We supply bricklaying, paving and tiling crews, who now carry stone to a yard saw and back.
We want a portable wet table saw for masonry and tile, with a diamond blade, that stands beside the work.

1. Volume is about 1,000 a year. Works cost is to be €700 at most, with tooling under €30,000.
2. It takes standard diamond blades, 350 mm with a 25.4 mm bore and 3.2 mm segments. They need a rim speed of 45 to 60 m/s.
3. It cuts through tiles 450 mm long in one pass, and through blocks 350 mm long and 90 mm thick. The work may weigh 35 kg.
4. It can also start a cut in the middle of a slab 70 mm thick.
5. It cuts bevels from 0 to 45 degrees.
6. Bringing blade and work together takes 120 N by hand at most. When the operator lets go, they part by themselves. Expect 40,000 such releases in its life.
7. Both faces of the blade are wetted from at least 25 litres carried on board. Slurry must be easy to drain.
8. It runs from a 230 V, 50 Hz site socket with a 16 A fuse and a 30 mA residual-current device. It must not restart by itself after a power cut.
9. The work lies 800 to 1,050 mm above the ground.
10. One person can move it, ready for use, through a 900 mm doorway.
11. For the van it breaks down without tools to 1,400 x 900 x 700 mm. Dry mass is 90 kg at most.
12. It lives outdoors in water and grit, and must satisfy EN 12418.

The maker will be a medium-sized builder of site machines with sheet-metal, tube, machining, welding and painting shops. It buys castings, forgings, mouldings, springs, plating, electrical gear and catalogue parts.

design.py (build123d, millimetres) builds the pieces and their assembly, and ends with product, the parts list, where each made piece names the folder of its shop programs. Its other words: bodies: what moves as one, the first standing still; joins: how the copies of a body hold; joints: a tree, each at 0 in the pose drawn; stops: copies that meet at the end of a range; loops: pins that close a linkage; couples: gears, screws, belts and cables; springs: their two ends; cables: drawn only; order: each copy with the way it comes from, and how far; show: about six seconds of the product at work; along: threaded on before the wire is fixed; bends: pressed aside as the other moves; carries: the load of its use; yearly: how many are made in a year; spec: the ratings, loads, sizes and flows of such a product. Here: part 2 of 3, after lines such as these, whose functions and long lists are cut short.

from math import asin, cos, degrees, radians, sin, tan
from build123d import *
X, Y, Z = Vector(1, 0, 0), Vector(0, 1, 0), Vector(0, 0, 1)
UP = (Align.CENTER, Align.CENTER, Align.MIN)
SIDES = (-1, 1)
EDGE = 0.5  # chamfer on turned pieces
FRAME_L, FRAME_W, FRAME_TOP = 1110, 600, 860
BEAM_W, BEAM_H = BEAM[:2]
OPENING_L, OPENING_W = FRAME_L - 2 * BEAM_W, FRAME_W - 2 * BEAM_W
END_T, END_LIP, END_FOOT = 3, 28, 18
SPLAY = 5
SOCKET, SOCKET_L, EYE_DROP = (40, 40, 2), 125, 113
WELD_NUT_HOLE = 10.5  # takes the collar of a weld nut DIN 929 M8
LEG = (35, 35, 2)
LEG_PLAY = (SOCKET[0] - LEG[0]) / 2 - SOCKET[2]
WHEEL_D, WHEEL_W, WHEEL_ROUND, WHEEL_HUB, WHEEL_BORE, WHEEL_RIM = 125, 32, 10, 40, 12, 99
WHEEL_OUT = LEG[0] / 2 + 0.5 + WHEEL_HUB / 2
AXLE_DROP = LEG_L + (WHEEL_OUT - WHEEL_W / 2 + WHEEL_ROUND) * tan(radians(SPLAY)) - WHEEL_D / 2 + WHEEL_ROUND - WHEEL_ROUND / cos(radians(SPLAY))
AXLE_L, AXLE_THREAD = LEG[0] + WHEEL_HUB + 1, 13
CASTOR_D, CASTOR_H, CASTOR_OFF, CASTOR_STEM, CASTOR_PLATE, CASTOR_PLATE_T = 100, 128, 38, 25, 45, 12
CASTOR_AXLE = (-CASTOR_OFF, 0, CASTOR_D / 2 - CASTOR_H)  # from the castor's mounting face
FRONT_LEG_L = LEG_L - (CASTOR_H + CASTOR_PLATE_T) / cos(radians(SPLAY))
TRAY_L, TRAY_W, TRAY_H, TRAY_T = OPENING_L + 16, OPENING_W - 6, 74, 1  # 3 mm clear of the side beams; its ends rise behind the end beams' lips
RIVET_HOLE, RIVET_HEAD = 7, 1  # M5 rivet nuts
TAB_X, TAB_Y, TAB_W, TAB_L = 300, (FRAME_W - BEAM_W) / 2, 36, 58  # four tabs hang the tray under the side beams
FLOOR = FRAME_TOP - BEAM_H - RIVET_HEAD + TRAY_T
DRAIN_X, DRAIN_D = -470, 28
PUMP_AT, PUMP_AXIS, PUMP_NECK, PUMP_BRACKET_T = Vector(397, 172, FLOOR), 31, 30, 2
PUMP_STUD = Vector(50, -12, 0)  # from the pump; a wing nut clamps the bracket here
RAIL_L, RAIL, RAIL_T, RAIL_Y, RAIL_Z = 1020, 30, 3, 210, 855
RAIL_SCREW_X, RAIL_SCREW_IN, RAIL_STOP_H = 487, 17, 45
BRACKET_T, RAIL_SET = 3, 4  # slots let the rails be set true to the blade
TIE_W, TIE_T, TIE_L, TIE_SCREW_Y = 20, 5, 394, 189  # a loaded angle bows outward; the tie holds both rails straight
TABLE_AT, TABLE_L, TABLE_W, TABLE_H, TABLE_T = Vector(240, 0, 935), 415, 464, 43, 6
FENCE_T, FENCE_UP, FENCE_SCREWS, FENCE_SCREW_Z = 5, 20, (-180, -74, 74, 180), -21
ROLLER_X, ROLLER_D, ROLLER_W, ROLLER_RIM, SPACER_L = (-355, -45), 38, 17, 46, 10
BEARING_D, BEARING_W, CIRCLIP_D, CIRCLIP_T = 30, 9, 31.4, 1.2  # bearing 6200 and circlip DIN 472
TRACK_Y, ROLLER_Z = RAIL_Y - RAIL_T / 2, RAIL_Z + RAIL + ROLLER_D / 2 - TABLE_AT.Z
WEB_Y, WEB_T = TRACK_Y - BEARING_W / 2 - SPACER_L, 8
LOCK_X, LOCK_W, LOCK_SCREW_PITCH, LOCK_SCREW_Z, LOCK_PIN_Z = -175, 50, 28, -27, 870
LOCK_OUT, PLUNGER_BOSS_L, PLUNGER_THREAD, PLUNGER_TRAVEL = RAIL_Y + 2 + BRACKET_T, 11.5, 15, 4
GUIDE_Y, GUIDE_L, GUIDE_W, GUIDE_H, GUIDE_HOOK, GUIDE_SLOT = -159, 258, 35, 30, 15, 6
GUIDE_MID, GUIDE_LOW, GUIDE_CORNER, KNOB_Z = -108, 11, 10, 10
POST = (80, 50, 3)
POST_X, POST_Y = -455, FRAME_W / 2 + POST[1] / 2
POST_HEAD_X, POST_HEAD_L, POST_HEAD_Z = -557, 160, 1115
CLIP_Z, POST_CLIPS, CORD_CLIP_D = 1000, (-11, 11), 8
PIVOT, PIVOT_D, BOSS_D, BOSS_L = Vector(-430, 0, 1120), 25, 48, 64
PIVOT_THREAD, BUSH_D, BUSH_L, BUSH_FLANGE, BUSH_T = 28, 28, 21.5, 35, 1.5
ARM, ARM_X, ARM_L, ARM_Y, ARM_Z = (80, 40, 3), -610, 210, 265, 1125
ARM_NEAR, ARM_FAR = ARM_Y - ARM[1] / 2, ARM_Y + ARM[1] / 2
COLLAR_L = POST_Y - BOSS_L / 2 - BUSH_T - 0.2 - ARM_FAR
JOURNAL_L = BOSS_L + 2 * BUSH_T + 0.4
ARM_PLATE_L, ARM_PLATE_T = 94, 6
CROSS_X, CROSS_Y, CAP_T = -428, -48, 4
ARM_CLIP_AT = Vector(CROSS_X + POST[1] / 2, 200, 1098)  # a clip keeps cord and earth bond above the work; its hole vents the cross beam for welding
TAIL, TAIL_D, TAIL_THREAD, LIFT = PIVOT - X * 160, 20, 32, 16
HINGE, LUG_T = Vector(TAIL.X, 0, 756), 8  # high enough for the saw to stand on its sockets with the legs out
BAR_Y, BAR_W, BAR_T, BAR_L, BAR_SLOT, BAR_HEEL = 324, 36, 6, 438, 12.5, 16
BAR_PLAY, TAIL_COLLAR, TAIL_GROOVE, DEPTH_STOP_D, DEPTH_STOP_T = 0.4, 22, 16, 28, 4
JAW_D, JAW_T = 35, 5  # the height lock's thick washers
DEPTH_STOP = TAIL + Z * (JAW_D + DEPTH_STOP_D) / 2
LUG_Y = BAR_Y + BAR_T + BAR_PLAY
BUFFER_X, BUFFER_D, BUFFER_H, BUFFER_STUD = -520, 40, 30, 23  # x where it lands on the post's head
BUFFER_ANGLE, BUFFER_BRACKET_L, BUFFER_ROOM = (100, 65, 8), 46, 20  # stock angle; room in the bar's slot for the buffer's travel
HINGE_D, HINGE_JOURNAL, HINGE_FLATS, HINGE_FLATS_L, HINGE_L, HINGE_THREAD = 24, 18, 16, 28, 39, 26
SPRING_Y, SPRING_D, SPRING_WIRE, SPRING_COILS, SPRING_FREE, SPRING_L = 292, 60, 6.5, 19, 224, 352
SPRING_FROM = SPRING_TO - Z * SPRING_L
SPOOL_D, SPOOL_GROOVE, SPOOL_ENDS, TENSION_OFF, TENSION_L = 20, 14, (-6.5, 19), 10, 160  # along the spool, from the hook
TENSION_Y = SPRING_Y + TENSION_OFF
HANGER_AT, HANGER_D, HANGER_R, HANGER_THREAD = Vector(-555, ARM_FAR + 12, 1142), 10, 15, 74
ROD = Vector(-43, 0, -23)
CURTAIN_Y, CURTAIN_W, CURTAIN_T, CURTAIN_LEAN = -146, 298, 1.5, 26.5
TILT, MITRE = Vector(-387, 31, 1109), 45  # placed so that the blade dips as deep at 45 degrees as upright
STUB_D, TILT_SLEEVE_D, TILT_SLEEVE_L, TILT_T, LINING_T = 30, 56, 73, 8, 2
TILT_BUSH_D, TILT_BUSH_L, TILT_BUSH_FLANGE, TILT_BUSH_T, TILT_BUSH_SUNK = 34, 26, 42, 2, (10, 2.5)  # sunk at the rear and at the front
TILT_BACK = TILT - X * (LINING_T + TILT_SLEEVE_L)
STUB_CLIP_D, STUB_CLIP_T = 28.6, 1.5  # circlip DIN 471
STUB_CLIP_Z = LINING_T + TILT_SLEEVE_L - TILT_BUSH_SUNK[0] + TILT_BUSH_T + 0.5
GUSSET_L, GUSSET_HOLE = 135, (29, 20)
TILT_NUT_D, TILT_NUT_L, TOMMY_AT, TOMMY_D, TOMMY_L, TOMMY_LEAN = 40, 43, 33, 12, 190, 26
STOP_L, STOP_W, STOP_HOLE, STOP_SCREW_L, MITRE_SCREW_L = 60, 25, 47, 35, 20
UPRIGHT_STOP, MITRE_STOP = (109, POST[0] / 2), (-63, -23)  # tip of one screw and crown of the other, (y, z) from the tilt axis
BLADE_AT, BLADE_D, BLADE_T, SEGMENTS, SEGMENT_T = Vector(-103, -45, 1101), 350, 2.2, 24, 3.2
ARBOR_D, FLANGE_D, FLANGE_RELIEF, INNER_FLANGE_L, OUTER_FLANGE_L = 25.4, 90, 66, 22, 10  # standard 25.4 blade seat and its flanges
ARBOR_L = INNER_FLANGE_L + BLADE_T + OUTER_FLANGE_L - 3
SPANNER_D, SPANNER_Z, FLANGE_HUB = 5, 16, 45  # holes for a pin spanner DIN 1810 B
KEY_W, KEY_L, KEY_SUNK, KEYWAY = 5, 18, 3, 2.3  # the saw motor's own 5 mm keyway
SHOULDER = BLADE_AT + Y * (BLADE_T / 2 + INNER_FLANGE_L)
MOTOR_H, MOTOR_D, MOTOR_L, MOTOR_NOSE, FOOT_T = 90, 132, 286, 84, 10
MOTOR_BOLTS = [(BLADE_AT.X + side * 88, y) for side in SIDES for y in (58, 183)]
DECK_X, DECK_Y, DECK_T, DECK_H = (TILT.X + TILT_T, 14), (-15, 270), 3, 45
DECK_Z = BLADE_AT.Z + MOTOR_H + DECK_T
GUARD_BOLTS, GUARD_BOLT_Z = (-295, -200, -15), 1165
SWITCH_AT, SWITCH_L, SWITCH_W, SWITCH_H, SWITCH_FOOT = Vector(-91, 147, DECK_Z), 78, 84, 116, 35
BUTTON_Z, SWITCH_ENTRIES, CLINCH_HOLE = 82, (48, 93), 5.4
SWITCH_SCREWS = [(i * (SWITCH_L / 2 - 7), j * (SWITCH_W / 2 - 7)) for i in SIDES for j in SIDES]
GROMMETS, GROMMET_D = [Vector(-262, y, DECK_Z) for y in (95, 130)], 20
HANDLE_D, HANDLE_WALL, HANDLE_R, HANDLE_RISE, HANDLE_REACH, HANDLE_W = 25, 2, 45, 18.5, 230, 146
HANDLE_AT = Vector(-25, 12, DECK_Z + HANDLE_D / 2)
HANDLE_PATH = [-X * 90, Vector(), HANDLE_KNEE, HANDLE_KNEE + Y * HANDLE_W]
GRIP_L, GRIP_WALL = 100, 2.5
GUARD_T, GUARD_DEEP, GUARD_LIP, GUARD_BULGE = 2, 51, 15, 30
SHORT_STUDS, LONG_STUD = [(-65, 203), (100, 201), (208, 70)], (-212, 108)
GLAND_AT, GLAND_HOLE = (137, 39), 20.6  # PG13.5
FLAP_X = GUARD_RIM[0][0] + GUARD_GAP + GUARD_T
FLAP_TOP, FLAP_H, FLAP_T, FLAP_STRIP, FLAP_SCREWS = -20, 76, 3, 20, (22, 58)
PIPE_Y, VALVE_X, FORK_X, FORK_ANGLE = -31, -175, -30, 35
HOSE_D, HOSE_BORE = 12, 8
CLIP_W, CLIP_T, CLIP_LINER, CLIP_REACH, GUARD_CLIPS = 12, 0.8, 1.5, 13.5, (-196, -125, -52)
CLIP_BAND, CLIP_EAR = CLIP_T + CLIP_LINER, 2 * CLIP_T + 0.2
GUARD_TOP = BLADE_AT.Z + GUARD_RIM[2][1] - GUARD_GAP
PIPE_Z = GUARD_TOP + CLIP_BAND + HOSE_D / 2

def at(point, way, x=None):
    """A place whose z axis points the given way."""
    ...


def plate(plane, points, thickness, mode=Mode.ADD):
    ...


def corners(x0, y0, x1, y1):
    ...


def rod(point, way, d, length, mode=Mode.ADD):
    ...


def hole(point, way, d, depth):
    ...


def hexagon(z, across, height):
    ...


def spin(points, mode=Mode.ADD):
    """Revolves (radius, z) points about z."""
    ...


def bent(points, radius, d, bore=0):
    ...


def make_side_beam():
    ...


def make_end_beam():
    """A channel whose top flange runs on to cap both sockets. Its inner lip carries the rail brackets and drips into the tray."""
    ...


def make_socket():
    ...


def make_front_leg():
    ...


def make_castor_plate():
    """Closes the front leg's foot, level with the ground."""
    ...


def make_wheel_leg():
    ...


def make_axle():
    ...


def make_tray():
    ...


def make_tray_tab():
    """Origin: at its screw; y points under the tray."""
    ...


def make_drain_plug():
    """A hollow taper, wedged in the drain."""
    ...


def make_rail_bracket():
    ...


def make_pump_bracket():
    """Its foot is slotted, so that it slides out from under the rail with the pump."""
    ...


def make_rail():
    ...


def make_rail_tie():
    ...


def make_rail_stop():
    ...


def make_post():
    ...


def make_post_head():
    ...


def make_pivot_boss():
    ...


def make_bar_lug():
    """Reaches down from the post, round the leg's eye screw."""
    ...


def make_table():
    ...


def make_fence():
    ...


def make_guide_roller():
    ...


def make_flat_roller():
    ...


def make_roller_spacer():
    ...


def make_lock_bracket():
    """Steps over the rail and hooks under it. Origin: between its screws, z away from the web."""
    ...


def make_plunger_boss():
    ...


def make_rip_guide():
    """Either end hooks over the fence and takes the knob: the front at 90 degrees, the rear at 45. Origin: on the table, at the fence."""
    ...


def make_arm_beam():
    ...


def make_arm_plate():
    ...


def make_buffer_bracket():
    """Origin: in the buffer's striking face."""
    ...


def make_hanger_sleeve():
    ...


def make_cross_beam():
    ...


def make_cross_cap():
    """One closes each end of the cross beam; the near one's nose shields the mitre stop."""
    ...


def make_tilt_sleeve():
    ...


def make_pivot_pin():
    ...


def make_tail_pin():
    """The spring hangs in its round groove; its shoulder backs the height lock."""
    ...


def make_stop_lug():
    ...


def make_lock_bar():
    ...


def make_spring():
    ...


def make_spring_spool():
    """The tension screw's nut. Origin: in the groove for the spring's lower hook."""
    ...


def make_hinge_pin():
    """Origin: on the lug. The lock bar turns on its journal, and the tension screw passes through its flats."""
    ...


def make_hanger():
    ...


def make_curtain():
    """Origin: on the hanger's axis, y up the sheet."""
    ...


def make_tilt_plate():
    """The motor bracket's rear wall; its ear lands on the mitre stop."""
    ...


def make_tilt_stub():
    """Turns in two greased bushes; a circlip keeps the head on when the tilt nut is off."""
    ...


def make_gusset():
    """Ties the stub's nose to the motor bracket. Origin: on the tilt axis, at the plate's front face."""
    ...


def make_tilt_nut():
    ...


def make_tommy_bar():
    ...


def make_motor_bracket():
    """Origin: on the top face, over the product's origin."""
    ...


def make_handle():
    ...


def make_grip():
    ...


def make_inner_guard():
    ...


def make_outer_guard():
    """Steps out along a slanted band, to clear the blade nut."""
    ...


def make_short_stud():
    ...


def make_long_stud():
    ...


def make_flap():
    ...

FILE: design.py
def blade_flange(length, back):
    """Grips the blade (z = 0) with its rim only."""
    r, R, relief = ARBOR_D / 2 + 0.01, FLANGE_D / 2, FLANGE_RELIEF / 2
    spin([(r, 1 + EDGE), (r + EDGE, 1), (relief - 1, 1), (relief, 0), (R - EDGE, 0), (R, EDGE), (R, 6), *back, (r + EDGE, length), (r, length - EDGE)])

def make_inner_flange():
    with BuildPart() as disc:
        hub = FLANGE_HUB / 2
        blade_flange(INNER_FLANGE_L, [(hub, 10), (hub, INNER_FLANGE_L - 1), (hub - 1, INNER_FLANGE_L)])
        for side in SIDES:
            hole((0, side * hub, SPANNER_Z), -Y * side, SPANNER_D, SPANNER_D)
        plate(Plane.XY, corners(0, -KEY_W / 2, ARBOR_D / 2 + KEYWAY, KEY_W / 2), INNER_FLANGE_L, Mode.SUBTRACT)
    return disc.part


def make_outer_flange():
    with BuildPart() as disc:
        blade_flange(OUTER_FLANGE_L, [(FLANGE_HUB / 2, OUTER_FLANGE_L)])
    return disc.part


# ---------------------------------------------------------------- bought parts

NUTS = {5: (8, 4.7), 6: (10, 5.2), 8: (13, 6.8), 10: (16, 8.4), 12: (18, 10.8), 16: (24, 14.8), 20: (30, 16)}  # across flats, height
HEADS = {5: 3.5, 6: 4, 8: 5.3, 10: 6.4}
INSERTS = {5: 1.5, 8: 2.4, 10: 3, 12: 3.6}
WASHERS = {8: (8.4, 16, 1.6), 10: (10.5, 20, 2), 16: (17, 30, 3)}


def hex_head(across, height):
    r, bevel = across / 2, across * 0.06
    hexagon(0, across, height)
    spin([(0, 0), (r, 0), (r * 1.16, bevel), (r * 1.16, height - bevel), (r, height), (0, height)], Mode.INTERSECT)


def make_screw(d, length):
    with BuildPart() as screw:
        hex_head(NUTS[d][0], HEADS[d])
        rod((0, 0, 0), -Z, d, length)
    return screw.part


def make_pan_screw(d, length):
    with BuildPart() as screw:
        Cylinder(d * 0.95, d * 0.75, align=UP)
        fillet(screw.edges().sort_by(Axis.Z)[-1], d * 0.4)
        with Locations((0, 0, d * 0.75)):
            Box(d, d / 5, d / 2, mode=Mode.SUBTRACT)
            Box(d / 5, d, d / 2, mode=Mode.SUBTRACT)
        rod((0, 0, 0), -Z, d, length)
    return screw.part


def make_nut(d, height=None, insert=False):
    across, usual = NUTS[d]
    with BuildPart() as nut:
        hex_head(across, height or usual)
        if insert:
            rod((0, 0, usual), Z, across * 0.9, INSERTS[d])
        hole((0, 0, 0), Z, d, 2 * d)
    return nut.part


def make_weld_nut():
    """DIN 929 M8; its collar centres it in the hole."""
    with BuildPart() as nut:
        hex_head(14, 6.5)
        rod((0, 0, 0), -Z, WELD_NUT_HOLE - 0.1, 0.4)
        hole((0, 0, -1), Z, 8, 8)
    return nut.part


def make_cap_nut(d):
    r = NUTS[d][0] * 0.475
    with BuildPart() as nut:
        Cylinder(r, 1.75 * d, align=UP)
        fillet(nut.edges().sort_by(Axis.Z)[-1], r * 0.7)
        hexagon(0, NUTS[d][0], d)
        hole((0, 0, 0), Z, d, 1.5 * d)
    return nut.part


def make_washer(bore, d, t):
    with BuildPart() as washer:
        spin(corners(bore / 2, 0, d / 2, t))
    return washer.part


def make_eye_screw():
    """DIN 580 M8; origin at its tip."""
    with BuildPart() as eye:
        spin([(0, 0), (4, 0), (4, 13), (10, 13), (10, 15.7), (2.2, 19), (0, 19)])
        with Locations(Location((0, 0, 31), (90, 0, 0))):
            Torus(14, 4)
    return eye.part


def make_wheel_centre():
    half = [(WHEEL_BORE / 2, WHEEL_HUB / 2), (14, WHEEL_HUB / 2), (15, 12), (22, 12), (23, 3), (38, 3), (39, 10), (44, 10), (45, 15), (WHEEL_RIM / 2, 15)]
    with BuildPart() as centre:
        spin(half + [(r, -z) for r, z in reversed(half)])
    return centre.part


def make_wheel_tread():
    with BuildPart() as tread:
        Cylinder(WHEEL_D / 2, WHEEL_W)
        fillet(tread.edges().filter_by(GeomType.CIRCLE), WHEEL_ROUND)
        Cylinder(WHEEL_RIM / 2, WHEEL_W, mode=Mode.SUBTRACT)
    return tread.part


def make_castor_stem():
    """The fork turns between its shoulder and its head. Origin: at the mounting face."""
    with BuildPart() as stem:
        spin([(0, -16), (14, -16), (14, -12), (8, -12), (8, -4), (14, -4), (14, 0), (6, 0), (6, CASTOR_STEM), (0, CASTOR_STEM)])
    return stem.part


def make_castor_fork():
    """The lock behind the pedal is left undrawn. Origin: at the mounting face."""
    x, _, z = CASTOR_AXLE
    with BuildPart() as fork:
        plate(Plane.XY.offset(-4), corners(-30, -22, 18, 22), -7.8)
        for y in (22, -19):
            plate(Plane.XZ.offset(-y), [(-30, -4), (18, -4), (18, -20), (x + 14, z - 14), (x - 14, z - 14), (x - 14, z + 8)], 3)
        plate(Plane.XZ.offset(-12), [(-28, -5), (-28, -11), (-84, -22), (-84, -17)], 24)  # pedal
        hole((0, 0, 0), -Z, 16.4, 12)
        hole((x, 22, z), -Y, 10.2, 44)
    return fork.part


def make_castor_wheel():
    r = CASTOR_D / 2
    with BuildPart() as wheel:
        spin([(0, -22), (5, -22), (5, -18.5), (14, -18.5), (14, -16), (r - 6, -16), (r, -10), (r, 10), (r - 6, 16), (14, 16), (14, 18.5), (5, 18.5), (5, 22), (0, 22)])
    return wheel.part


def make_buffer():
    """Origin: in its striking face."""
    r, tip = BUFFER_D / 2, BUFFER_H + BUFFER_STUD
    with BuildPart() as buffer:
        spin([(0, 0), (r - 2, 0), (r, 2), (r, BUFFER_H), (4, BUFFER_H), (4, tip), (0, tip)])
    return buffer.part


def make_bush(bore, d, length, flange_d, t):
    r = d / 2 + 0.04  # oversize as sold
    with BuildPart() as bush:
        spin([(bore / 2, t), (flange_d / 2, t), (flange_d / 2, 0), (r, 0), (r, t - length), (bore / 2, t - length)])
    return bush.part


def make_star_knob():
    """32 mm on an M6 x 30 stud; origin at the tip."""
    with BuildPart() as knob:
        with BuildSketch(Plane.XY.offset(40)) as star:
            Circle(16)
            with PolarLocations(18, 7):
                Circle(4.8, mode=Mode.SUBTRACT)
            fillet(star.vertices(), 2)
        extrude(amount=11)
        spin([(0, 0), (3, 0), (3, 30), (6, 30), (6, 40), (0, 40)])
    return knob.part


def make_clamping_lever():
    with BuildPart() as lever:
        spin([(6, 0), (10.5, 0), (10.5, 7.5), (14, 7.5), (12.3, 39), (10, 41), (0, 41), (0, 18), (6, 18)])
        plate(Plane.XZ.offset(-7), [(8, 24), (8, 37), (108, 62), (108, 51)], 14)
    return lever.part


def make_plunger_body():
    with BuildPart() as body:
        hexagon(0, 10, 5)
        rod((0, 0, 0), -Z, 8, PLUNGER_THREAD)
        hole((0, 0, 5), -Z, 4.06, PLUNGER_THREAD + 5)
    return body.part


def make_plunger_pin():
    tip = -PLUNGER_THREAD - PLUNGER_TRAVEL
    with BuildPart() as pin:
        with BuildSketch(Plane.XZ):
            with BuildLine():
                neck = Spline((5.6, 5.3), (8.5, 14.6), tangents=((-0.1, 1), (1, 0.9)))
                rim = ThreePointArc(neck @ 1, (9, 16.3), (8.4, 18.2))
                crown = Spline(rim @ 1, (0, 22.3), tangents=((-0.6, 0.5), (-1, 0)))
                Polyline(crown @ 1, (0, tip), (1.7, tip), (2, tip + 0.3), (2, 5.3), neck @ 0)
            make_face()
        revolve(axis=Axis.Z)
    return pin.part


def make_circlip(bore, d, t):
    with BuildPart() as circlip:
        spin(corners(bore / 2, 0, d / 2, t))
        plate(Plane.XY, corners(-2.75, -d, 2.75, 0), t, Mode.SUBTRACT)
    return circlip.part


def make_clinch_nut():
    r = CLINCH_HOLE / 2
    with BuildPart() as nut:
        spin([(2, -0.9), (r, -0.9), (r, 0), (3.95, 0), (3.95, 2), (2, 2)])
    return nut.part


def make_wing_nut():
    """DIN 315 M5."""
    with BuildPart() as nut:
        spin([(0, 0), (5, 0), (4, 6.5), (0, 6.5)])
        for side in SIDES:
            plate(Plane.XZ.offset(-1), [(side * x, z) for x, z in ((3, 2), (5, 2), (12.5, 8), (12.5, 11.5), (8.5, 13), (3, 6.5))], 2)
        hole((0, 0, 0), Z, 5, 13)
    return nut.part


def make_rivet_nut():
    """M5, swelled into its hole."""
    r = RIVET_HOLE / 2
    with BuildPart() as nut:  # the collar that folds up behind the wall is left undrawn
        spin([(2.8, RIVET_HEAD), (5, RIVET_HEAD), (5, 0), (r, 0), (r, -11.6), (r - 0.4, -12), (2.5, -12), (2.5, -6.5), (2.8, -6.5)])
    return nut.part


def make_weld_stud():
    with BuildPart() as stud:
        spin([(0, 0), (3.25, 0), (3.25, 1), (2.5, 1), (2.5, 12), (0, 12)])
    return stud.part

def make_earth_ring():
    with BuildPart() as terminal:
        Cylinder(4.75, 0.8, align=UP)
        plate(Plane.XY, corners(0, -1.7, 7.1, 1.7), 0.8)
        rod((6.5, 0, 2), X, 4, 4.8)
        hole((6.5, 0, 2), X, 2.4, 4.8)
        hole((0, 0, 0), Z, 5.3, 0.8)
    return terminal.part


def make_earth_sleeve():
    with BuildPart() as sleeve:
        rod((7.3, 0, 2), X, 4.9, 10.5)
        hole((7.3, 0, 2), X, 4.06, 10.5)
    return sleeve.part


def make_pump():
    """Origin: on the floor under its neck, which sits in the bracket."""
    axis = Vector(0, 0, PUMP_AXIS)
    with BuildPart() as pump:
        plate(Plane.XY, corners(-58, 12, 30, 82), 2 * PUMP_AXIS)
        fillet(pump.edges().filter_by(Axis.Y).group_by(Axis.Z)[-1], 8)
        for z in (0, 2 * PUMP_AXIS - 14):
            plate(Plane.XY.offset(z), corners(28, 12, 34, 82), 5)
        plate(Plane.XY.offset(2 * PUMP_AXIS), corners(-42, 12, -16, 82), -4, Mode.SUBTRACT)  # channel along the top
        for y, d, length in ((2.5, 50, 10), (-1, PUMP_NECK, 4), (-16, 44, 15.5), (-32, 38, 16)):
            rod(axis + Y * y, Y, d, length)
        rod(axis + (0, -9, 10), -X, 13, 36)
        rod(axis + (0, -9, 10), -X, HOSE_BORE, 60)  # outlet
        for x in (-42, -48, -54):
            rod(axis + (x, -9, 10), -X, HOSE_BORE + 1, 2)  # barbs
        for side in SIDES:
            rod(axis + (side * 15, 12, side * 15), -Y, 9, 10)  # screws of the impeller housing
        rod(axis + (-50, 30, 15), -X, 18, 26)  # cable entry
        hole(axis + (0, -9, 10), -X, 6, 60)
        hole(axis - Y * 32, Y, 26, 27)
    return pump.part


def make_motor():
    """Origin: at the shaft's shoulder, z toward the blade, feet up."""
    r, cowl = MOTOR_D / 2, 58
    with BuildPart() as motor:
        spin([(0, -2), (MOTOR_NOSE / 2, -2), (MOTOR_NOSE / 2, -24), (r - 2, -30), (r - 2, -42), (r - 9, -42), (r - 9, cowl - MOTOR_L), (r, cowl - MOTOR_L), (r, 22 - MOTOR_L), (r - 12, -MOTOR_L), (0, -MOTOR_L)])
        with BuildSketch(Plane.XY.offset(-42)):
            with PolarLocations(r - 6, 36):
                Rectangle(12, 2.5)
        extrude(amount=42 + cowl - MOTOR_L + 8)
        for side in SIDES:
            foot = [(35, 45), (45, 35), (68, MOTOR_H - FOOT_T), (100, MOTOR_H - FOOT_T), (100, MOTOR_H), (58, MOTOR_H)]
            plate(Plane.XY.offset(-65), [(side * x, y) for x, y in foot], -155)
        for x, y in MOTOR_BOLTS:
            hole((x - BLADE_AT.X, MOTOR_H, SHOULDER.Y - y), -Y, 9, FOOT_T)
        plate(Plane.XY.offset(-85), corners(-125, -45, -50, 40), -120)  # terminal and capacitor box
        for z in (-120, -170):
            rod((-125, 0, z), -X, 20, 20)  # cable glands
        rod((-125, 27, -97), -X, 9, 5)  # earth terminal
        with BuildSketch(Plane.XY.offset(-MOTOR_L)):
            with PolarLocations(36, 12):
                SlotOverall(28, 7)
        extrude(amount=10, mode=Mode.SUBTRACT)  # air inlet
        hole((0, 0, 0), -Z, 32.1, 250)
    return motor.part


def make_motor_shaft():
    seat = ARBOR_L
    with BuildPart() as shaft:
        spin([(0, -249), (16, -249), (16, 0), (ARBOR_D / 2 - 0.01, 0), (ARBOR_D / 2 - 0.01, seat), (10, seat), (10, seat + 23), (0, seat + 23)])
        with BuildSketch(Plane((ARBOR_D / 2 - KEY_SUNK, 0, INNER_FLANGE_L / 2), x_dir=Z, z_dir=X)):
            SlotOverall(KEY_L, KEY_W)
        extrude(amount=KEY_W, mode=Mode.SUBTRACT)
    return shaft.part


def make_key():
    with BuildPart() as key:
        with BuildSketch():
            SlotOverall(KEY_L, KEY_W)
        extrude(amount=KEY_W)
    return key.part


def make_blade():
    r = BLADE_D / 2
    half = [(ARBOR_D / 2 + 0.01, BLADE_T / 2), (r - 10, BLADE_T / 2), (r - 10, SEGMENT_T / 2), (r, SEGMENT_T / 2)]
    with BuildPart() as blade:
        spin(half + [(x, -z) for x, z in reversed(half)])
        with BuildSketch():
            with PolarLocations(r - 28, SEGMENTS, 11.5):
                Circle(6.5)
                Rectangle(30, 3, align=(Align.MIN, Align.CENTER))
        extrude(amount=SEGMENT_T, both=True, mode=Mode.SUBTRACT)
    return blade.part


def make_switch():
    with BuildPart() as switch:  # the start button lies under the flap and is left undrawn
        with BuildSketch():
            RectangleRounded(SWITCH_L, SWITCH_W, 5)
        extrude(amount=SWITCH_H)
        chamfer(switch.edges().group_by(Axis.Z)[-1], 4)
        for x, y in SWITCH_SCREWS:
            hole((x, y, 0), Z, 4.5, SWITCH_FOOT)
            hole((x * 1.1, y * 1.1, SWITCH_FOOT), Z, 22, SWITCH_H)
        plate(Plane.YZ.offset(SWITCH_L / 2), corners(-22, 50, 22, SWITCH_H - 8), 26)  # flap over the start button
        plate(Plane.YZ.offset(SWITCH_L / 2 - 4), corners(-18, SWITCH_H - 10, 18, SWITCH_H - 2), 24)
        rod((SWITCH_L / 2 + 18, -25, SWITCH_H - 10), Y, 12, 50)
        hole((SWITCH_L / 2 + 16, 0, BUTTON_Z), X, 24.2, 10)
        for z in SWITCH_ENTRIES:
            rod((-SWITCH_L / 2, -12, z), -X, 24, 14)  # cable glands
            rod((-SWITCH_L / 2, -12, z), -X, 14, 34)
    return switch.part


def make_stop_button():
    with BuildPart() as button:
        spin([(0, -6), (12, -6), (12, 6), (21, 6), (21, 11), (16, 13), (0, 14)])
    return button.part


def make_tube_plug():
    r = HANDLE_D / 2 - HANDLE_WALL + 0.05  # its ribs, 1 mm oversize, are drawn folded into the tube
    with BuildPart() as plug:
        spin([(0, 0), (r - 2, 0), (r - 2, -13), (r, -13), (r, 0), (HANDLE_D / 2, 0), (HANDLE_D / 2, 2), (HANDLE_D / 2 - 2, 4), (0, 4)])
    return plug.part


def make_grommet():
    r = GROMMET_D / 2
    with BuildPart() as grommet:
        spin([(7.5, 2), (r + 2.5, 2), (r + 2.5, 0), (r, 0), (r, -DECK_T), (r + 2.5, -DECK_T), (r + 2.5, -DECK_T - 2), (7.5, -DECK_T - 2)])
    return grommet.part

def make_gland():
    with BuildPart() as gland:
        spin([(0, -8), (10.2, -8), (10.2, 0), (10.2, 8), (11.5, 8), (11.5, 22), (8, 27), (0, 27)])
        hexagon(0, 24, 6)
        hexagon(9, 24, 9)
        hole((0, 0, -8), Z, HOSE_D - 0.2, 35)
    return gland.part


def make_gland_nut():
    with BuildPart() as nut:
        hexagon(0, 27, 6)
        hole((0, 0, 0), Z, 20.4, 6)
    return nut.part


def clip_reach(d):
    return CLIP_REACH - (HOSE_D - d) / 4


def make_clip(d):
    """The band of a P-clip: the hose runs along y, the screw is at +x."""
    t, end = CLIP_T, clip_reach(d) + CLIP_W / 2
    loop, knee = d / 2 + CLIP_LINER + t / 2, 1.5 + t / 2
    middle, upper = loop + t / 2, CLIP_EAR - t / 2
    fall = degrees(asin((middle - upper - knee) / (loop + knee)))
    with BuildPart() as band:
        with BuildLine(Plane.XZ) as path:
            Line((end, t / 2), (0, t / 2))
            CenterArc((0, middle), loop, -90, -270 - fall)
            x = (loop + knee) * cos(radians(fall))
            CenterArc((x, upper + knee), knee, 180 - fall, 90 + fall)
            Line((x, upper), (end, upper))
        with BuildSketch(Plane((end, 0, t / 2), x_dir=Y, z_dir=-X)):
            Rectangle(CLIP_W, t)
        sweep(path=path.line)
        hole((clip_reach(d), 0, 0), Z, 5.3, 2 * CLIP_EAR)
        fillet(band.edges().filter_by(Axis.Z).group_by(Axis.X)[-1], 0.4 * CLIP_W)
    return band.part


def make_clip_liner(d):
    run, arc = {HOSE_D: (5.9, 289), CORD_CLIP_D: (4.7, 281)}[d]
    with BuildPart() as liner:
        with BuildSketch(Plane.YZ) as channel:
            Polygon(*corners(-CLIP_W / 2 - 1.2, -0.8, CLIP_W / 2 + 1.2, CLIP_BAND), align=None)
            with Locations((0, CLIP_T / 2)):
                Rectangle(CLIP_W + 0.1, CLIP_T + 0.1, mode=Mode.SUBTRACT)
            with Locations((0, -0.5)):
                Rectangle(CLIP_W - 4, 1.2, mode=Mode.SUBTRACT)
        extrude(channel.sketch, run, dir=X)
        revolve(channel.sketch, Axis((0, 0, CLIP_BAND + d / 2), Y), arc)
        split(bisect_by=Plane.XY)
    return liner.part


def barb(z):
    """Profile of a hose tail that starts at z."""
    r = HOSE_BORE / 2 + 0.2
    return [(r, z), (r, z + 6), (r - 0.5, z + 10), (r, z + 10), (r - 0.5, z + 14), (r, z + 14), (r - 0.6, z + 20)]


def make_valve():
    """The water runs along z, the stem points along x."""
    half = [(8, 14), (HOSE_D / 2, 14), (HOSE_D / 2, 28)] + barb(28) + [(2.75, 48)]
    with BuildPart() as valve:
        spin(half + [(r, -z) for r, z in reversed(half)])
        rod((0, 0, 0), X, 15, 14)
        hole((-5, 0, 0), X, 10.05, 19)
        hole((0, 0, -48), Z, 5.5, 96)
    return valve.part


def make_valve_handle():
    with BuildPart() as handle:
        rod((-5, 0, 0), X, 10, 24)
        with BuildSketch(Plane.YZ.offset(17)):
            SlotOverall(48, 12, rotation=90)
        extrude(amount=8)
        hole((0, 0, -6), Z, 5.5, 12)
    return handle.part


def make_fork():
    ways = [-X] + [X.rotate(Axis.Z, side * FORK_ANGLE) for side in SIDES]
    with BuildPart() as fork:
        Sphere(6.5)
        for way in ways:
            with BuildSketch(Plane((0, 0, 0), x_dir=Z, z_dir=Z.cross(way))):
                Polygon((0, 0), (HOSE_BORE / 2 + 0.2, 0), *barb(12), (0, 32), align=None)
            revolve(axis=Axis((0, 0, 0), way))
        for way in ways:
            hole((0, 0, 0), way, 5.5, 32)
    return fork.part


def make_link_hose():
    with BuildPart() as hose:
        spin(corners(HOSE_BORE / 2, 0, HOSE_D / 2, FORK_X - VALVE_X - 40))
    return hose.part


def feed_hose(side, wall_y):
    """From the fork to the gland in one half of the guard."""
    way = X.rotate(Axis.Z, side * FORK_ANGLE)
    gland = Vector(BLADE_AT.X + GLAND_AT[0] - FORK_X, wall_y - PIPE_Y, BLADE_AT.Z + GLAND_AT[1] - PIPE_Z)
    with BuildPart() as hose:
        bent([way * 14, way * 75, gland + (0, side * 55, 125), gland + Y * side * 55, gland - Y * side * 14], 24, HOSE_D, HOSE_BORE)
    return hose.part


def make_outer_hose():
    return feed_hose(-1, DECK_Y[0] - GUARD_DEEP - GUARD_T)


def make_inner_hose():
    return feed_hose(1, DECK_Y[0])


def make_mains_plug():
    """CEE 7/7; origin where the cord leaves."""
    with BuildPart() as plug:
        spin([(0, 0), (6, 0), (7, 10), (15, 12), (19.7, 28), (18.4, 28), (18.4, 45), (0, 45)])
        for side in SIDES:
            rod((side * 9.5, 0, 45), Z, 4.8, 19)
    return plug.part


# ---------------------------------------------------------------- places

HALF_TURNS = [Rot(0, 0, 0), Rot(0, 0, 180)]
SOCKETS = [Pos(i * (FRAME_L - BEAM_W) / 2, 0, 0) * turn * Pos(0, (BEAM_W - FRAME_W) / 2, FRAME_TOP - END_T) * Rot(-SPLAY, 0, 0) for i in SIDES for turn in HALF_TURNS]
LEGS = [socket * Pos(0, LEG_PLAY, LEG_PLAY * tan(radians(SPLAY))) for socket in SOCKETS]
AXLES = [leg * at((0, 0, -AXLE_DROP), -Y) for leg in LEGS[:2]]
CASTORS = [Pos((leg * Pos(0, 0, -FRONT_LEG_L)).position - Z * CASTOR_PLATE_T) for leg in LEGS[2:]]
RAIL_ENDS = [(i, j) for j in SIDES for i in SIDES]
RAIL_SCREWS = [Vector(i * RAIL_SCREW_X, j * (RAIL_Y - RAIL_SCREW_IN), RAIL_Z) for i, j in RAIL_ENDS]
TABS = [at((i * TAB_X, j * TAB_Y, FLOOR - TRAY_T), -Z, X * j) for i, j in RAIL_ENDS]
ROLLERS = [at(TABLE_AT + (x, side * WEB_Y, ROLLER_Z), Y * side) for side in SIDES for x in ROLLER_X]
LOCKS = [at(TABLE_AT + (LOCK_X, side * WEB_Y, LOCK_SCREW_Z), Y * side, -X * side) for side in SIDES]
PLUNGER = at((TABLE_AT.X + LOCK_X, -LOCK_OUT - PLUNGER_BOSS_L, LOCK_PIN_Z), -Y)
KNOB = at(TABLE_AT + (FENCE_T, GUIDE_Y, KNOB_Z), X)
PIVOT_END = PIVOT + Y * (ARM_FAR + COLLAR_L + JOURNAL_L)
LEVER = at(TAIL + Y * (BAR_Y + BAR_T + JAW_T), Y, -Z)
BUFFER = Pos(PIVOT) * Rot(0, LIFT, 0) * Pos(-PIVOT) * Pos(BUFFER_X, POST_Y, POST_HEAD_Z + POST[0] / 2)  # lands flat on the post's head when the arm is up
TILT_BUSHES = [at(TILT_BACK + X * TILT_BUSH_SUNK[0], -X), at(TILT - X * (LINING_T + TILT_BUSH_SUNK[1]), X)]
TILT_NUT = at(TILT_BACK - X * 3, -X, Y.rotate(Axis.X, TOMMY_LEAN))
GUSSET = at(TILT + (TILT_T, DECK_T / 2, 0), -Y, X)
STOP_LUGS = [at(TILT + (0, UPRIGHT_STOP[0], UPRIGHT_STOP[1] + 15), Z, -X), at(TILT + (TILT_T / 2 - STOP_HOLE, MITRE_STOP[0], -POST[0] / 2 - LUG_T), Z, X)]
BUTTON = at(SWITCH_AT + (SWITCH_L / 2 + 26, 0, BUTTON_Z), X)
SPINDLE = at(SHOULDER, -Y, X)
INNER_GUARD = at((BLADE_AT.X, DECK_Y[0], BLADE_AT.Z), -Y, X)
OUTER_GUARD = INNER_GUARD * Pos(0, 0, GUARD_DEEP)
GLANDS = [OUTER_GUARD * Pos(*GLAND_AT, GUARD_T), INNER_GUARD * Pos(*GLAND_AT) * Rot(180, 0, 0)]
FLAP = INNER_GUARD * at((FLAP_X, FLAP_TOP, 0), X, Y)
VALVE = at((VALVE_X, PIPE_Y, PIPE_Z), X, Z)
HOSE_CLIPS = [at((x, PIPE_Y, GUARD_TOP), Z, -Y) for x in GUARD_CLIPS]
RIVET_NUTS = [at((POST_X + x + side * CLIP_REACH, FRAME_W / 2, CLIP_Z), -Y, X * side) for side, x in zip(SIDES, POST_CLIPS)]
RIVET_NUTS += [at((POST_X - POST[0] / 2, POST_Y, CLIP_Z), -X, Y)]
POST_CLIP_SIZES = (HOSE_D, HOSE_D, CORD_CLIP_D)  # water hose, pump cable in its sleeve, mains cord
CABLE_CLIPS = [place * Pos(-clip_reach(d), 0, RIVET_HEAD) for place, d in zip(RIVET_NUTS, POST_CLIP_SIZES)]
ARM_NUT = at(ARM_CLIP_AT, X, Z)
ARM_CLIP = ARM_NUT * Pos(-CLIP_REACH, 0, RIVET_HEAD)
EARTHS = [at((POST_X + POST[0] / 2, POST_Y, 1040), X, -Z), GUSSET * at((90, 60, 0), -Z, -X)]
EARTHS += [at((POST_X - POST[0] / 2, POST_Y - 10, FRAME_TOP + 25), -X, -Z), at((-RAIL_L / 2 - RAIL_T, RAIL_Y - RAIL / 2, RAIL_Z + RAIL / 2), -X, Y)]  # at the post's foot and on the far rail's rear stop
TRAY_EARTH = at((15 - TRAY_L / 2, TRAY_W / 2 - 15, FLOOR - TRAY_T), -Z, Y)  # under the floor, out of the water
EARTH_RINGS = [EARTHS[0] * Pos(0, 0, 1), EARTHS[1] * Location((0, 0, 1), -45), EARTHS[1] * Location((0, 0, 1.8), -135)]
EARTH_RINGS += [EARTHS[2] * Pos(0, 0, 1), EARTHS[2] * Location((0, 0, 1.8), 90), EARTHS[3] * Pos(0, 0, 1), TRAY_EARTH * Pos(0, 0, 1)]
PLUG_AT, PLUG_WAY = Vector(-650, -330, 942), Vector(0, -1, 0)

if __name__ == "__main__":
    screw_8x20, nut_8, lock_nut_8, lock_nut_10, nut_5 = make_screw(8, 20), make_nut(8), make_nut(8, insert=True), make_nut(10, insert=True), make_nut(5, insert=True)
    washer_10, clip, liner = make_washer(*WASHERS[10]), make_clip(HOSE_D), make_clip_liner(HOSE_D)
    wide_washer_5, jaw = make_washer(5.3, 15, 1), make_washer(13, JAW_D, JAW_T)
    seat = SPACER_L + BEARING_W / 2 - ROLLER_W / 2
    assembly = Compound(children=[
        *[at((-OPENING_L / 2, side * (FRAME_W - BEAM_W) / 2, FRAME_TOP - BEAM_H / 2), X, Y) * make_side_beam() for side in SIDES],  # Side beam
        *[turn * Pos(FRAME_L / 2, 0, FRAME_TOP) * make_end_beam() for turn in reversed(HALF_TURNS)],  # End beam
        *[place * make_socket() for place in SOCKETS],  # Socket
        *[place * at((0, -SOCKET[1] / 2, -EYE_DROP), -Y) * make_weld_nut() for place in SOCKETS],  # Weld nut
        *[place * at((0, LEG_PLAY - LEG[1] / 2, -EYE_DROP), -Y, Z) * make_eye_screw() for place in SOCKETS],  # Eye screw
        *[place * make_wheel_leg() for place in LEGS[:2]],  # Wheel leg
        *[place * make_front_leg() for place in LEGS[2:]],  # Front leg
        *[place * make_castor_plate() for place in CASTORS],  # Castor plate
        *[place * make_castor_stem() for place in CASTORS],  # Castor stem
        *[place * make_castor_fork() for place in CASTORS],  # Castor fork
        *[place * at(CASTOR_AXLE, Y) * make_castor_wheel() for place in CASTORS],  # Castor wheel
        *[place * Pos(0, 0, -LEG[1] / 2) * make_axle() for place in AXLES],  # Axle
        *[place * Pos(0, 0, WHEEL_OUT) * make_wheel_centre() for place in AXLES],  # Wheel centre
        *[place * Pos(0, 0, WHEEL_OUT) * make_wheel_tread() for place in AXLES],  # Wheel tread

        *[place * Pos(0, 0, AXLE_L - LEG[1] / 2) * make_washer(*WASHERS[8]) for place in AXLES],  # Axle washer
        *[place * Pos(0, 0, AXLE_L - LEG[1] / 2 + WASHERS[8][2]) * lock_nut_8 for place in AXLES],  # Axle nut
        Pos(0, 0, FLOOR - TRAY_T) * make_tray(),  # Tray-1
        *[place * make_tray_tab() for place in TABS],  # Tray tab
        *[place * Pos(0, 0, -RIVET_HEAD) * make_rivet_nut() for place in TABS],  # Tray nut
        *[place * Pos(0, 0, BRACKET_T) * wide_washer_5 for place in TABS],  # Tray washer
        *[place * Pos(0, 0, BRACKET_T + 1) * make_screw(5, 20) for place in TABS],  # Tray screw
        Pos(DRAIN_X, 0, FLOOR - TRAY_T / 2) * make_drain_plug(),  # Drain plug-1
        Pos(PUMP_AT) * make_pump_bracket(),  # Pump bracket-1
        Pos(PUMP_AT) * make_pump(),  # Pump-1
        Pos(PUMP_AT + PUMP_STUD) * make_weld_stud(),  # Pump stud-1
        Pos(PUMP_AT + PUMP_STUD + Z * PUMP_BRACKET_T) * wide_washer_5,  # Pump washer-1
        Pos(PUMP_AT + PUMP_STUD + Z * (PUMP_BRACKET_T + 1)) * make_wing_nut(),  # Pump nut-1
        *[at((i * OPENING_L / 2, j * (RAIL_Y - RAIL_SCREW_IN), RAIL_Z), Z, X * i) * make_rail_bracket() for i, j in RAIL_ENDS],  # Rail bracket
        *[turn * Pos(0, -RAIL_Y, RAIL_Z) * make_rail() for turn in HALF_TURNS],  # Rail
        *[at((i * RAIL_L / 2, j * (RAIL_Y - RAIL / 2), RAIL_Z), X * i, Y * i) * make_rail_stop() for i, j in RAIL_ENDS],  # Rail stop
        *[Pos(point + Z * RAIL_T) * screw_8x20 for point in RAIL_SCREWS],  # Rail screw
        *[at(point - Z * BRACKET_T, -Z) * make_washer(8.4, 24, 2) for point in RAIL_SCREWS],  # Rail washer
        *[at(point - Z * (BRACKET_T + 2), -Z) * lock_nut_8 for point in RAIL_SCREWS],  # Rail nut
        at((0, 0, RAIL_Z - TIE_T / 2), Y, X) * make_rail_tie(),  # Rail tie-1
        *[Pos(0, side * TIE_SCREW_Y, RAIL_Z + RAIL_T) * make_screw(6, 10) for side in SIDES],  # Tie screw
        Pos(POST_X, POST_Y, FRAME_TOP - BEAM_H) * make_post(),  # Post-1
        at((POST_HEAD_X, POST_Y, POST_HEAD_Z), X, Z) * make_post_head(),  # Post head-1
        at(PIVOT + Y * (POST_Y - BOSS_L / 2), Y) * make_pivot_boss(),  # Pivot boss-1
        *[at(PIVOT + Y * (POST_Y + side * BOSS_L / 2), Y * side) * make_bush(PIVOT_D, BUSH_D, BUSH_L, BUSH_FLANGE, BUSH_T) for side in SIDES],  # Pivot bush
        at(HINGE + Y * (LUG_Y + LUG_T), -Y, X) * make_bar_lug(),  # Bar lug-1
        *[place * make_rivet_nut() for place in RIVET_NUTS + [ARM_NUT]],  # Rivet nut
        *[place * clip for place in CABLE_CLIPS[:2] + [ARM_CLIP]],  # Cable clip
        *[place * liner for place in CABLE_CLIPS[:2] + [ARM_CLIP]],  # Cable clip liner
        CABLE_CLIPS[2] * make_clip(CORD_CLIP_D),  # Cord clip-1
        CABLE_CLIPS[2] * make_clip_liner(CORD_CLIP_D),  # Cord clip liner-1
        *[place * Pos(0, 0, RIVET_HEAD + CLIP_EAR) * make_pan_screw(5, 16) for place in RIVET_NUTS + [ARM_NUT]],  # Cable clip screw
        *[place * make_weld_stud() for place in EARTHS],  # Earth stud
        TRAY_EARTH * make_weld_stud(),  # Tray earth stud-1
        *[place * make_earth_ring() for place in EARTH_RINGS],  # Earth ring
        *[place * make_earth_sleeve() for place in EARTH_RINGS],  # Earth sleeve
        *[EARTH_RINGS[n] * Pos(0, 0, 0.8) * nut_5 for n in (0, 2, 4, 5, 6)],  # Earth nut
        at(PLUG_AT, PLUG_WAY) * make_mains_plug(),  # Mains plug-1

        Pos(TABLE_AT) * make_table(),  # Table-1
        at(TABLE_AT, X, Y) * make_fence(),  # Fence-1
        *[at(TABLE_AT + (FENCE_T, y, FENCE_SCREW_Z), X) * make_screw(6, 16) for y in FENCE_SCREWS],  # Fence screw
        *[place * Pos(0, 0, seat) * make_guide_roller() for place in ROLLERS[:2]],  # Guide roller
        *[place * Pos(0, 0, seat) * make_flat_roller() for place in ROLLERS[2:]],  # Flat roller
        *[place * Pos(0, 0, SPACER_L) * make_washer(10, 16.4, BEARING_W) for place in ROLLERS],  # Bearing inner ring
        *[place * Pos(0, 0, SPACER_L) * make_washer(16.6, BEARING_D, BEARING_W) for place in ROLLERS],  # Bearing outer ring
        *[place * Pos(0, 0, SPACER_L + BEARING_W) * make_circlip(CIRCLIP_D - 6, CIRCLIP_D, CIRCLIP_T) for place in ROLLERS],  # Circlip
        *[place * make_roller_spacer() for place in ROLLERS],  # Roller spacer
        *[place * Pos(0, 0, SPACER_L + BEARING_W) * make_screw(10, 40) for place in ROLLERS],  # Roller screw
        *[place * at((0, 0, -WEB_T), -Z) * washer_10 for place in ROLLERS],  # Roller washer
        *[place * at((0, 0, -WEB_T - WASHERS[10][2]), -Z) * make_nut(10) for place in ROLLERS],  # Roller nut
        *[place * make_lock_bracket() for place in LOCKS],  # Lock bracket
        *[place * Pos(k * LOCK_SCREW_PITCH / 2, 0, BRACKET_T) * make_screw(6, 16) for place in LOCKS for k in SIDES],  # Lock screw
        PLUNGER * Pos(0, 0, -PLUNGER_BOSS_L) * make_plunger_boss(),  # Plunger boss-1
        PLUNGER * make_plunger_body(),  # Plunger body-1
        PLUNGER * Pos(0, 0, PLUNGER_TRAVEL) * make_plunger_pin(),  # Plunger pin-1
        Pos(TABLE_AT + Y * GUIDE_Y) * make_rip_guide(),  # Rip guide-1
        KNOB * make_star_knob(),  # Guide knob-1

        at((ARM_X, ARM_Y, ARM_Z), X, Z) * make_arm_beam(),  # Arm beam-1
        at((ARM_X, ARM_NEAR, ARM_Z), -Y, X) * make_arm_plate(),  # Arm plate-1
        BUFFER * make_buffer_bracket(),  # Buffer bracket-1
        BUFFER * make_buffer(),  # Buffer-1
        BUFFER * Pos(0, 0, BUFFER_H + BUFFER_ANGLE[2]) * lock_nut_8,  # Buffer nut-1

        at((CROSS_X, CROSS_Y, TILT.Z), Y, Z) * make_cross_beam(),  # Cross beam-1
        *[at((CROSS_X, y, TILT.Z), -Y, X) * make_cross_cap() for y in (CROSS_Y, ARM_NEAR)],  # Cross cap
        at(TILT_BACK, X) * make_tilt_sleeve(),  # Tilt sleeve-1
        *[place * make_bush(STUB_D, TILT_BUSH_D, TILT_BUSH_L, TILT_BUSH_FLANGE, TILT_BUSH_T) for place in TILT_BUSHES],  # Tilt bush
        at(TILT - X * STUB_CLIP_Z, -X) * make_circlip(STUB_CLIP_D, STUB_CLIP_D + 7, STUB_CLIP_T),  # Tilt circlip-1
        at(TILT, -X) * make_washer(STUB_D + 0.3, TILT_SLEEVE_D, LINING_T),  # Tilt lining-1
        at(PIVOT + Y * ARM_FAR, Y) * make_pivot_pin(),  # Pivot pin-1
        at(PIVOT_END, Y) * make_washer(*WASHERS[16]),  # Pivot washer-1
        at(PIVOT_END + Y * 3, Y) * make_nut(16, 8),  # Pivot nut-1
        at(PIVOT_END + Y * 11, Y) * make_nut(16),  # Pivot lock nut-1
        at(TAIL + Y * ARM_FAR, Y) * make_tail_pin(),  # Tail pin-1
        *[at(TAIL + Y * y, Y) * jaw for y in (BAR_Y - JAW_T, BAR_Y + BAR_T)],  # Lever washer
        LEVER * make_clamping_lever(),  # Height lever-1
        at(HINGE + Y * BAR_Y, Y, Z) * make_lock_bar(),  # Lock bar-1
        at(HINGE + Y * LUG_Y, Y, Z) * make_hinge_pin(),  # Hinge pin-1
        at(HINGE + Y * (LUG_Y + LUG_T), Y) * make_nut(12, insert=True),  # Hinge nut-1
        at(SPRING_FROM + Z * (SPRING_WIRE + SPOOL_GROOVE) / 2, Y, Z) * make_spring_spool(),  # Spring spool-1
        at(HINGE + (0, TENSION_Y, -HINGE_FLATS / 2), -Z) * make_screw(10, TENSION_L),  # Tension screw-1
        Pos(HINGE + (0, TENSION_Y, HINGE_FLATS / 2)) * make_nut(10, 5),  # Tension nut-1
        at(DEPTH_STOP + Y * (BAR_Y - DEPTH_STOP_T), -Y) * make_screw(10, 25),  # Depth screw-1
        at(DEPTH_STOP + Y * BAR_Y, -Y) * make_washer(10.5, DEPTH_STOP_D, DEPTH_STOP_T),  # Depth stop-1
        at(DEPTH_STOP + Y * (BAR_Y + BAR_T), Y) * washer_10,  # Depth washer-1
        at(DEPTH_STOP + Y * (BAR_Y + BAR_T + WASHERS[10][2]), Y) * lock_nut_10,  # Depth nut-1
        Pos(SPRING_FROM) * make_spring(),  # Spring-1
        at((HANGER_AT.X, ARM_NEAR, HANGER_AT.Z), Y) * make_hanger_sleeve(),  # Hanger sleeve-1
        Pos(HANGER_AT) * make_hanger(),  # Hanger-1
        *[at((HANGER_AT.X, y, HANGER_AT.Z), Y * side) * make_nut(10) for side, y in zip(SIDES, (ARM_NEAR - ARM_PLATE_T, ARM_FAR))],  # Hanger nut
        at((HANGER_AT.X + ROD.X, CURTAIN_Y, HANGER_AT.Z + ROD.Z), X.rotate(Axis.Y, -CURTAIN_LEAN), Y) * make_curtain(),  # Curtain-1
        *[place * make_stop_lug() for place in STOP_LUGS],  # Stop lug
        Pos(TILT + (-STOP_HOLE, UPRIGHT_STOP[0], UPRIGHT_STOP[1] + STOP_SCREW_L)) * make_screw(8, STOP_SCREW_L),  # Stop screw-1
        Pos(TILT + (TILT_T / 2, MITRE_STOP[0], MITRE_STOP[1] - HEADS[8])) * make_screw(8, MITRE_SCREW_L),  # Mitre screw-1
        *[place * Pos(STOP_HOLE, 0, LUG_T) * nut_8 for place in STOP_LUGS],  # Stop nut
        at(TILT_BACK, -X) * make_washer(17, 50, 3),  # Tilt washer-1
        TILT_NUT * make_tilt_nut(),  # Tilt nut-1
        TILT_NUT * at((0, 0, TOMMY_AT), X) * make_tommy_bar(),  # Tommy bar-1

        at(TILT, X, Y) * make_tilt_plate(),  # Tilt plate-1
        at(TILT, -X) * make_tilt_stub(),  # Tilt stub-1
        GUSSET * make_gusset(),  # Gusset-1
        Pos(0, 0, DECK_Z) * make_motor_bracket(),  # Motor bracket-1
        Pos(HANDLE_AT) * make_handle(),  # Handle-1
        at(HANDLE_AT + HANDLE_PATH[-1] - Y * GRIP_L, Y) * make_grip(),  # Grip-1
        at(HANDLE_AT + HANDLE_PATH[0], -X) * make_tube_plug(),  # Handle plug-1
        SPINDLE * make_motor(),  # Motor-1
        SPINDLE * make_motor_shaft(),  # Motor shaft-1
        *[Pos(x, y, DECK_Z + 3) * make_screw(8, 30) for x, y in MOTOR_BOLTS],  # Motor screw
        *[Pos(x, y, DECK_Z) * make_washer(8.4, 30, 3) for x, y in MOTOR_BOLTS],  # Motor washer
        *[at((x, y, DECK_Z - DECK_T - FOOT_T), -Z) * lock_nut_8 for x, y in MOTOR_BOLTS],  # Motor nut
        Pos(SWITCH_AT) * make_switch(),  # Switch-1
        BUTTON * make_stop_button(),  # Stop button-1
        *[Pos(SWITCH_AT + (x, y, SWITCH_FOOT)) * make_pan_screw(4, 45) for x, y in SWITCH_SCREWS],  # Switch screw
        *[at(SWITCH_AT + (x, y, -DECK_T), -Z) * make_clinch_nut() for x, y in SWITCH_SCREWS],  # Switch nut

        *[place * make_grommet() for place in [*map(Pos, GROMMETS), GUSSET * at(GUSSET_HOLE, -Z)]],  # Grommet
        SPINDLE * at((ARBOR_D / 2 - KEY_SUNK, 0, INNER_FLANGE_L / 2), X, Z) * make_key(),  # Key-1
        at(BLADE_AT + Y * BLADE_T / 2, Y, X) * make_inner_flange(),  # Inner flange-1
        at(BLADE_AT, -Y, X) * make_blade(),  # Blade-1
        at(BLADE_AT - Y * BLADE_T / 2, -Y) * make_outer_flange(),  # Outer flange-1
        at(BLADE_AT - Y * (BLADE_T / 2 + OUTER_FLANGE_L), -Y) * make_nut(20),  # Blade nut-1
        INNER_GUARD * make_inner_guard(),  # Inner guard-1
        *[at((x, DECK_Y[0] - GUARD_T, GUARD_BOLT_Z), -Y) * make_screw(8, 16) for x in GUARD_BOLTS],  # Guard screw
        *[at((x, DECK_Y[0] + DECK_T, GUARD_BOLT_Z), Y) * lock_nut_8 for x in GUARD_BOLTS],  # Guard nut
        OUTER_GUARD * make_outer_guard(),  # Outer guard-1
        *[OUTER_GUARD * at(point, -Z) * make_short_stud() for point in SHORT_STUDS],  # Short stud
        OUTER_GUARD * at((*LONG_STUD, GUARD_BULGE), -Z) * make_long_stud(),  # Long stud-1
        *[INNER_GUARD * at(point, -Z) * make_cap_nut(6) for point in SHORT_STUDS + [LONG_STUD]],  # Guard cap nut
        FLAP * make_flap(),  # Flap-1
        *[FLAP * Pos(-FLAP_STRIP / 2, y, FLAP_T) * wide_washer_5 for y in FLAP_SCREWS],  # Flap washer
        *[FLAP * Pos(-FLAP_STRIP / 2, y, FLAP_T + 1) * make_screw(5, 16) for y in FLAP_SCREWS],  # Flap screw
        *[FLAP * at((-FLAP_STRIP / 2, y, -GUARD_T), -Z) * nut_5 for y in FLAP_SCREWS],  # Flap nut
        *[place * make_gland() for place in GLANDS],  # Gland
        *[place * at((0, 0, -GUARD_T), -Z) * make_gland_nut() for place in GLANDS],  # Gland nut
        VALVE * make_valve(),  # Valve-1
        VALVE * make_valve_handle(),  # Valve handle-1
        VALVE * Pos(0, 0, 28) * make_link_hose(),  # Link hose-1
        Pos(FORK_X, PIPE_Y, PIPE_Z) * make_fork(),  # Fork-1
        Pos(FORK_X, PIPE_Y, PIPE_Z) * make_outer_hose(),  # Outer hose-1
        Pos(FORK_X, PIPE_Y, PIPE_Z) * make_inner_hose(),  # Inner hose-1
        *[place * clip for place in HOSE_CLIPS],  # Hose clip
        *[place * liner for place in HOSE_CLIPS],  # Hose clip liner
        *[place * Pos(CLIP_REACH, 0, CLIP_EAR) * make_pan_screw(5, 12) for place in HOSE_CLIPS],  # Hose clip screw
        *[place * at((CLIP_REACH, 0, -GUARD_T), -Z) * nut_5 for place in HOSE_CLIPS],  # Hose clip nut
    ])


# ---------------------------------------------------------------- product

PAINT, STEEL, PIN_STEEL = "light grey paint", "mild steel S235", "structural steel S355"


def made(names, material, finish, **more):
    return {name: {"folder": name.lower().replace(" ", "_"), "material": material, "finish": finish, **more} for name in names.split(", ")}


def standard(names, size):
    return {name: {"bought": size} for name in names.split(", ")}


def unit(names, what, material, finish, grams, **more):
    return {name: {"bought": what, "material": material, "finish": finish, "grams": grams, **more} for name in names.split(", ")}


def thread(male, d, pitch, z0, z1, x=0, y=0):
    return {"male": male, "d": d, "pitch": pitch, "from": [x, y, z0], "to": [x, y, z1]}


def each(name, *numbers):
    """Copies by number; a single number n means 1 to n."""
    return [f"{name}-{n}" for n in (range(1, numbers[0] + 1) if len(numbers) == 1 else numbers)]


def one(names):
    return [name + "-1" for name in names.split(", ")]


def put(copies, way=None, travel=60, **more):
    return {"put": one(copies) if isinstance(copies, str) else copies, **({"from": way, "travel": travel} if way else {}), **more}


def group(name, steps, way=None, travel=60, **more):
    return [{"group": name, "steps": steps}, put(["@" + name], way, travel, **more)]


def outward(place):
    return Plane(place).z_dir


def joint(name, kind, on, moves, point, axis, span=None, **more):
    return {"name": name, "type": kind, "on": on, "moves": moves, "at": point, "axis": axis, **({"range": span} if span else {}), **more}


def welds(hub, *others):
    return [[hub, other, "weld"] for other in others]


HOSE = "#c9cdd0 plastic"
EARTH = "#6fa832 plastic"
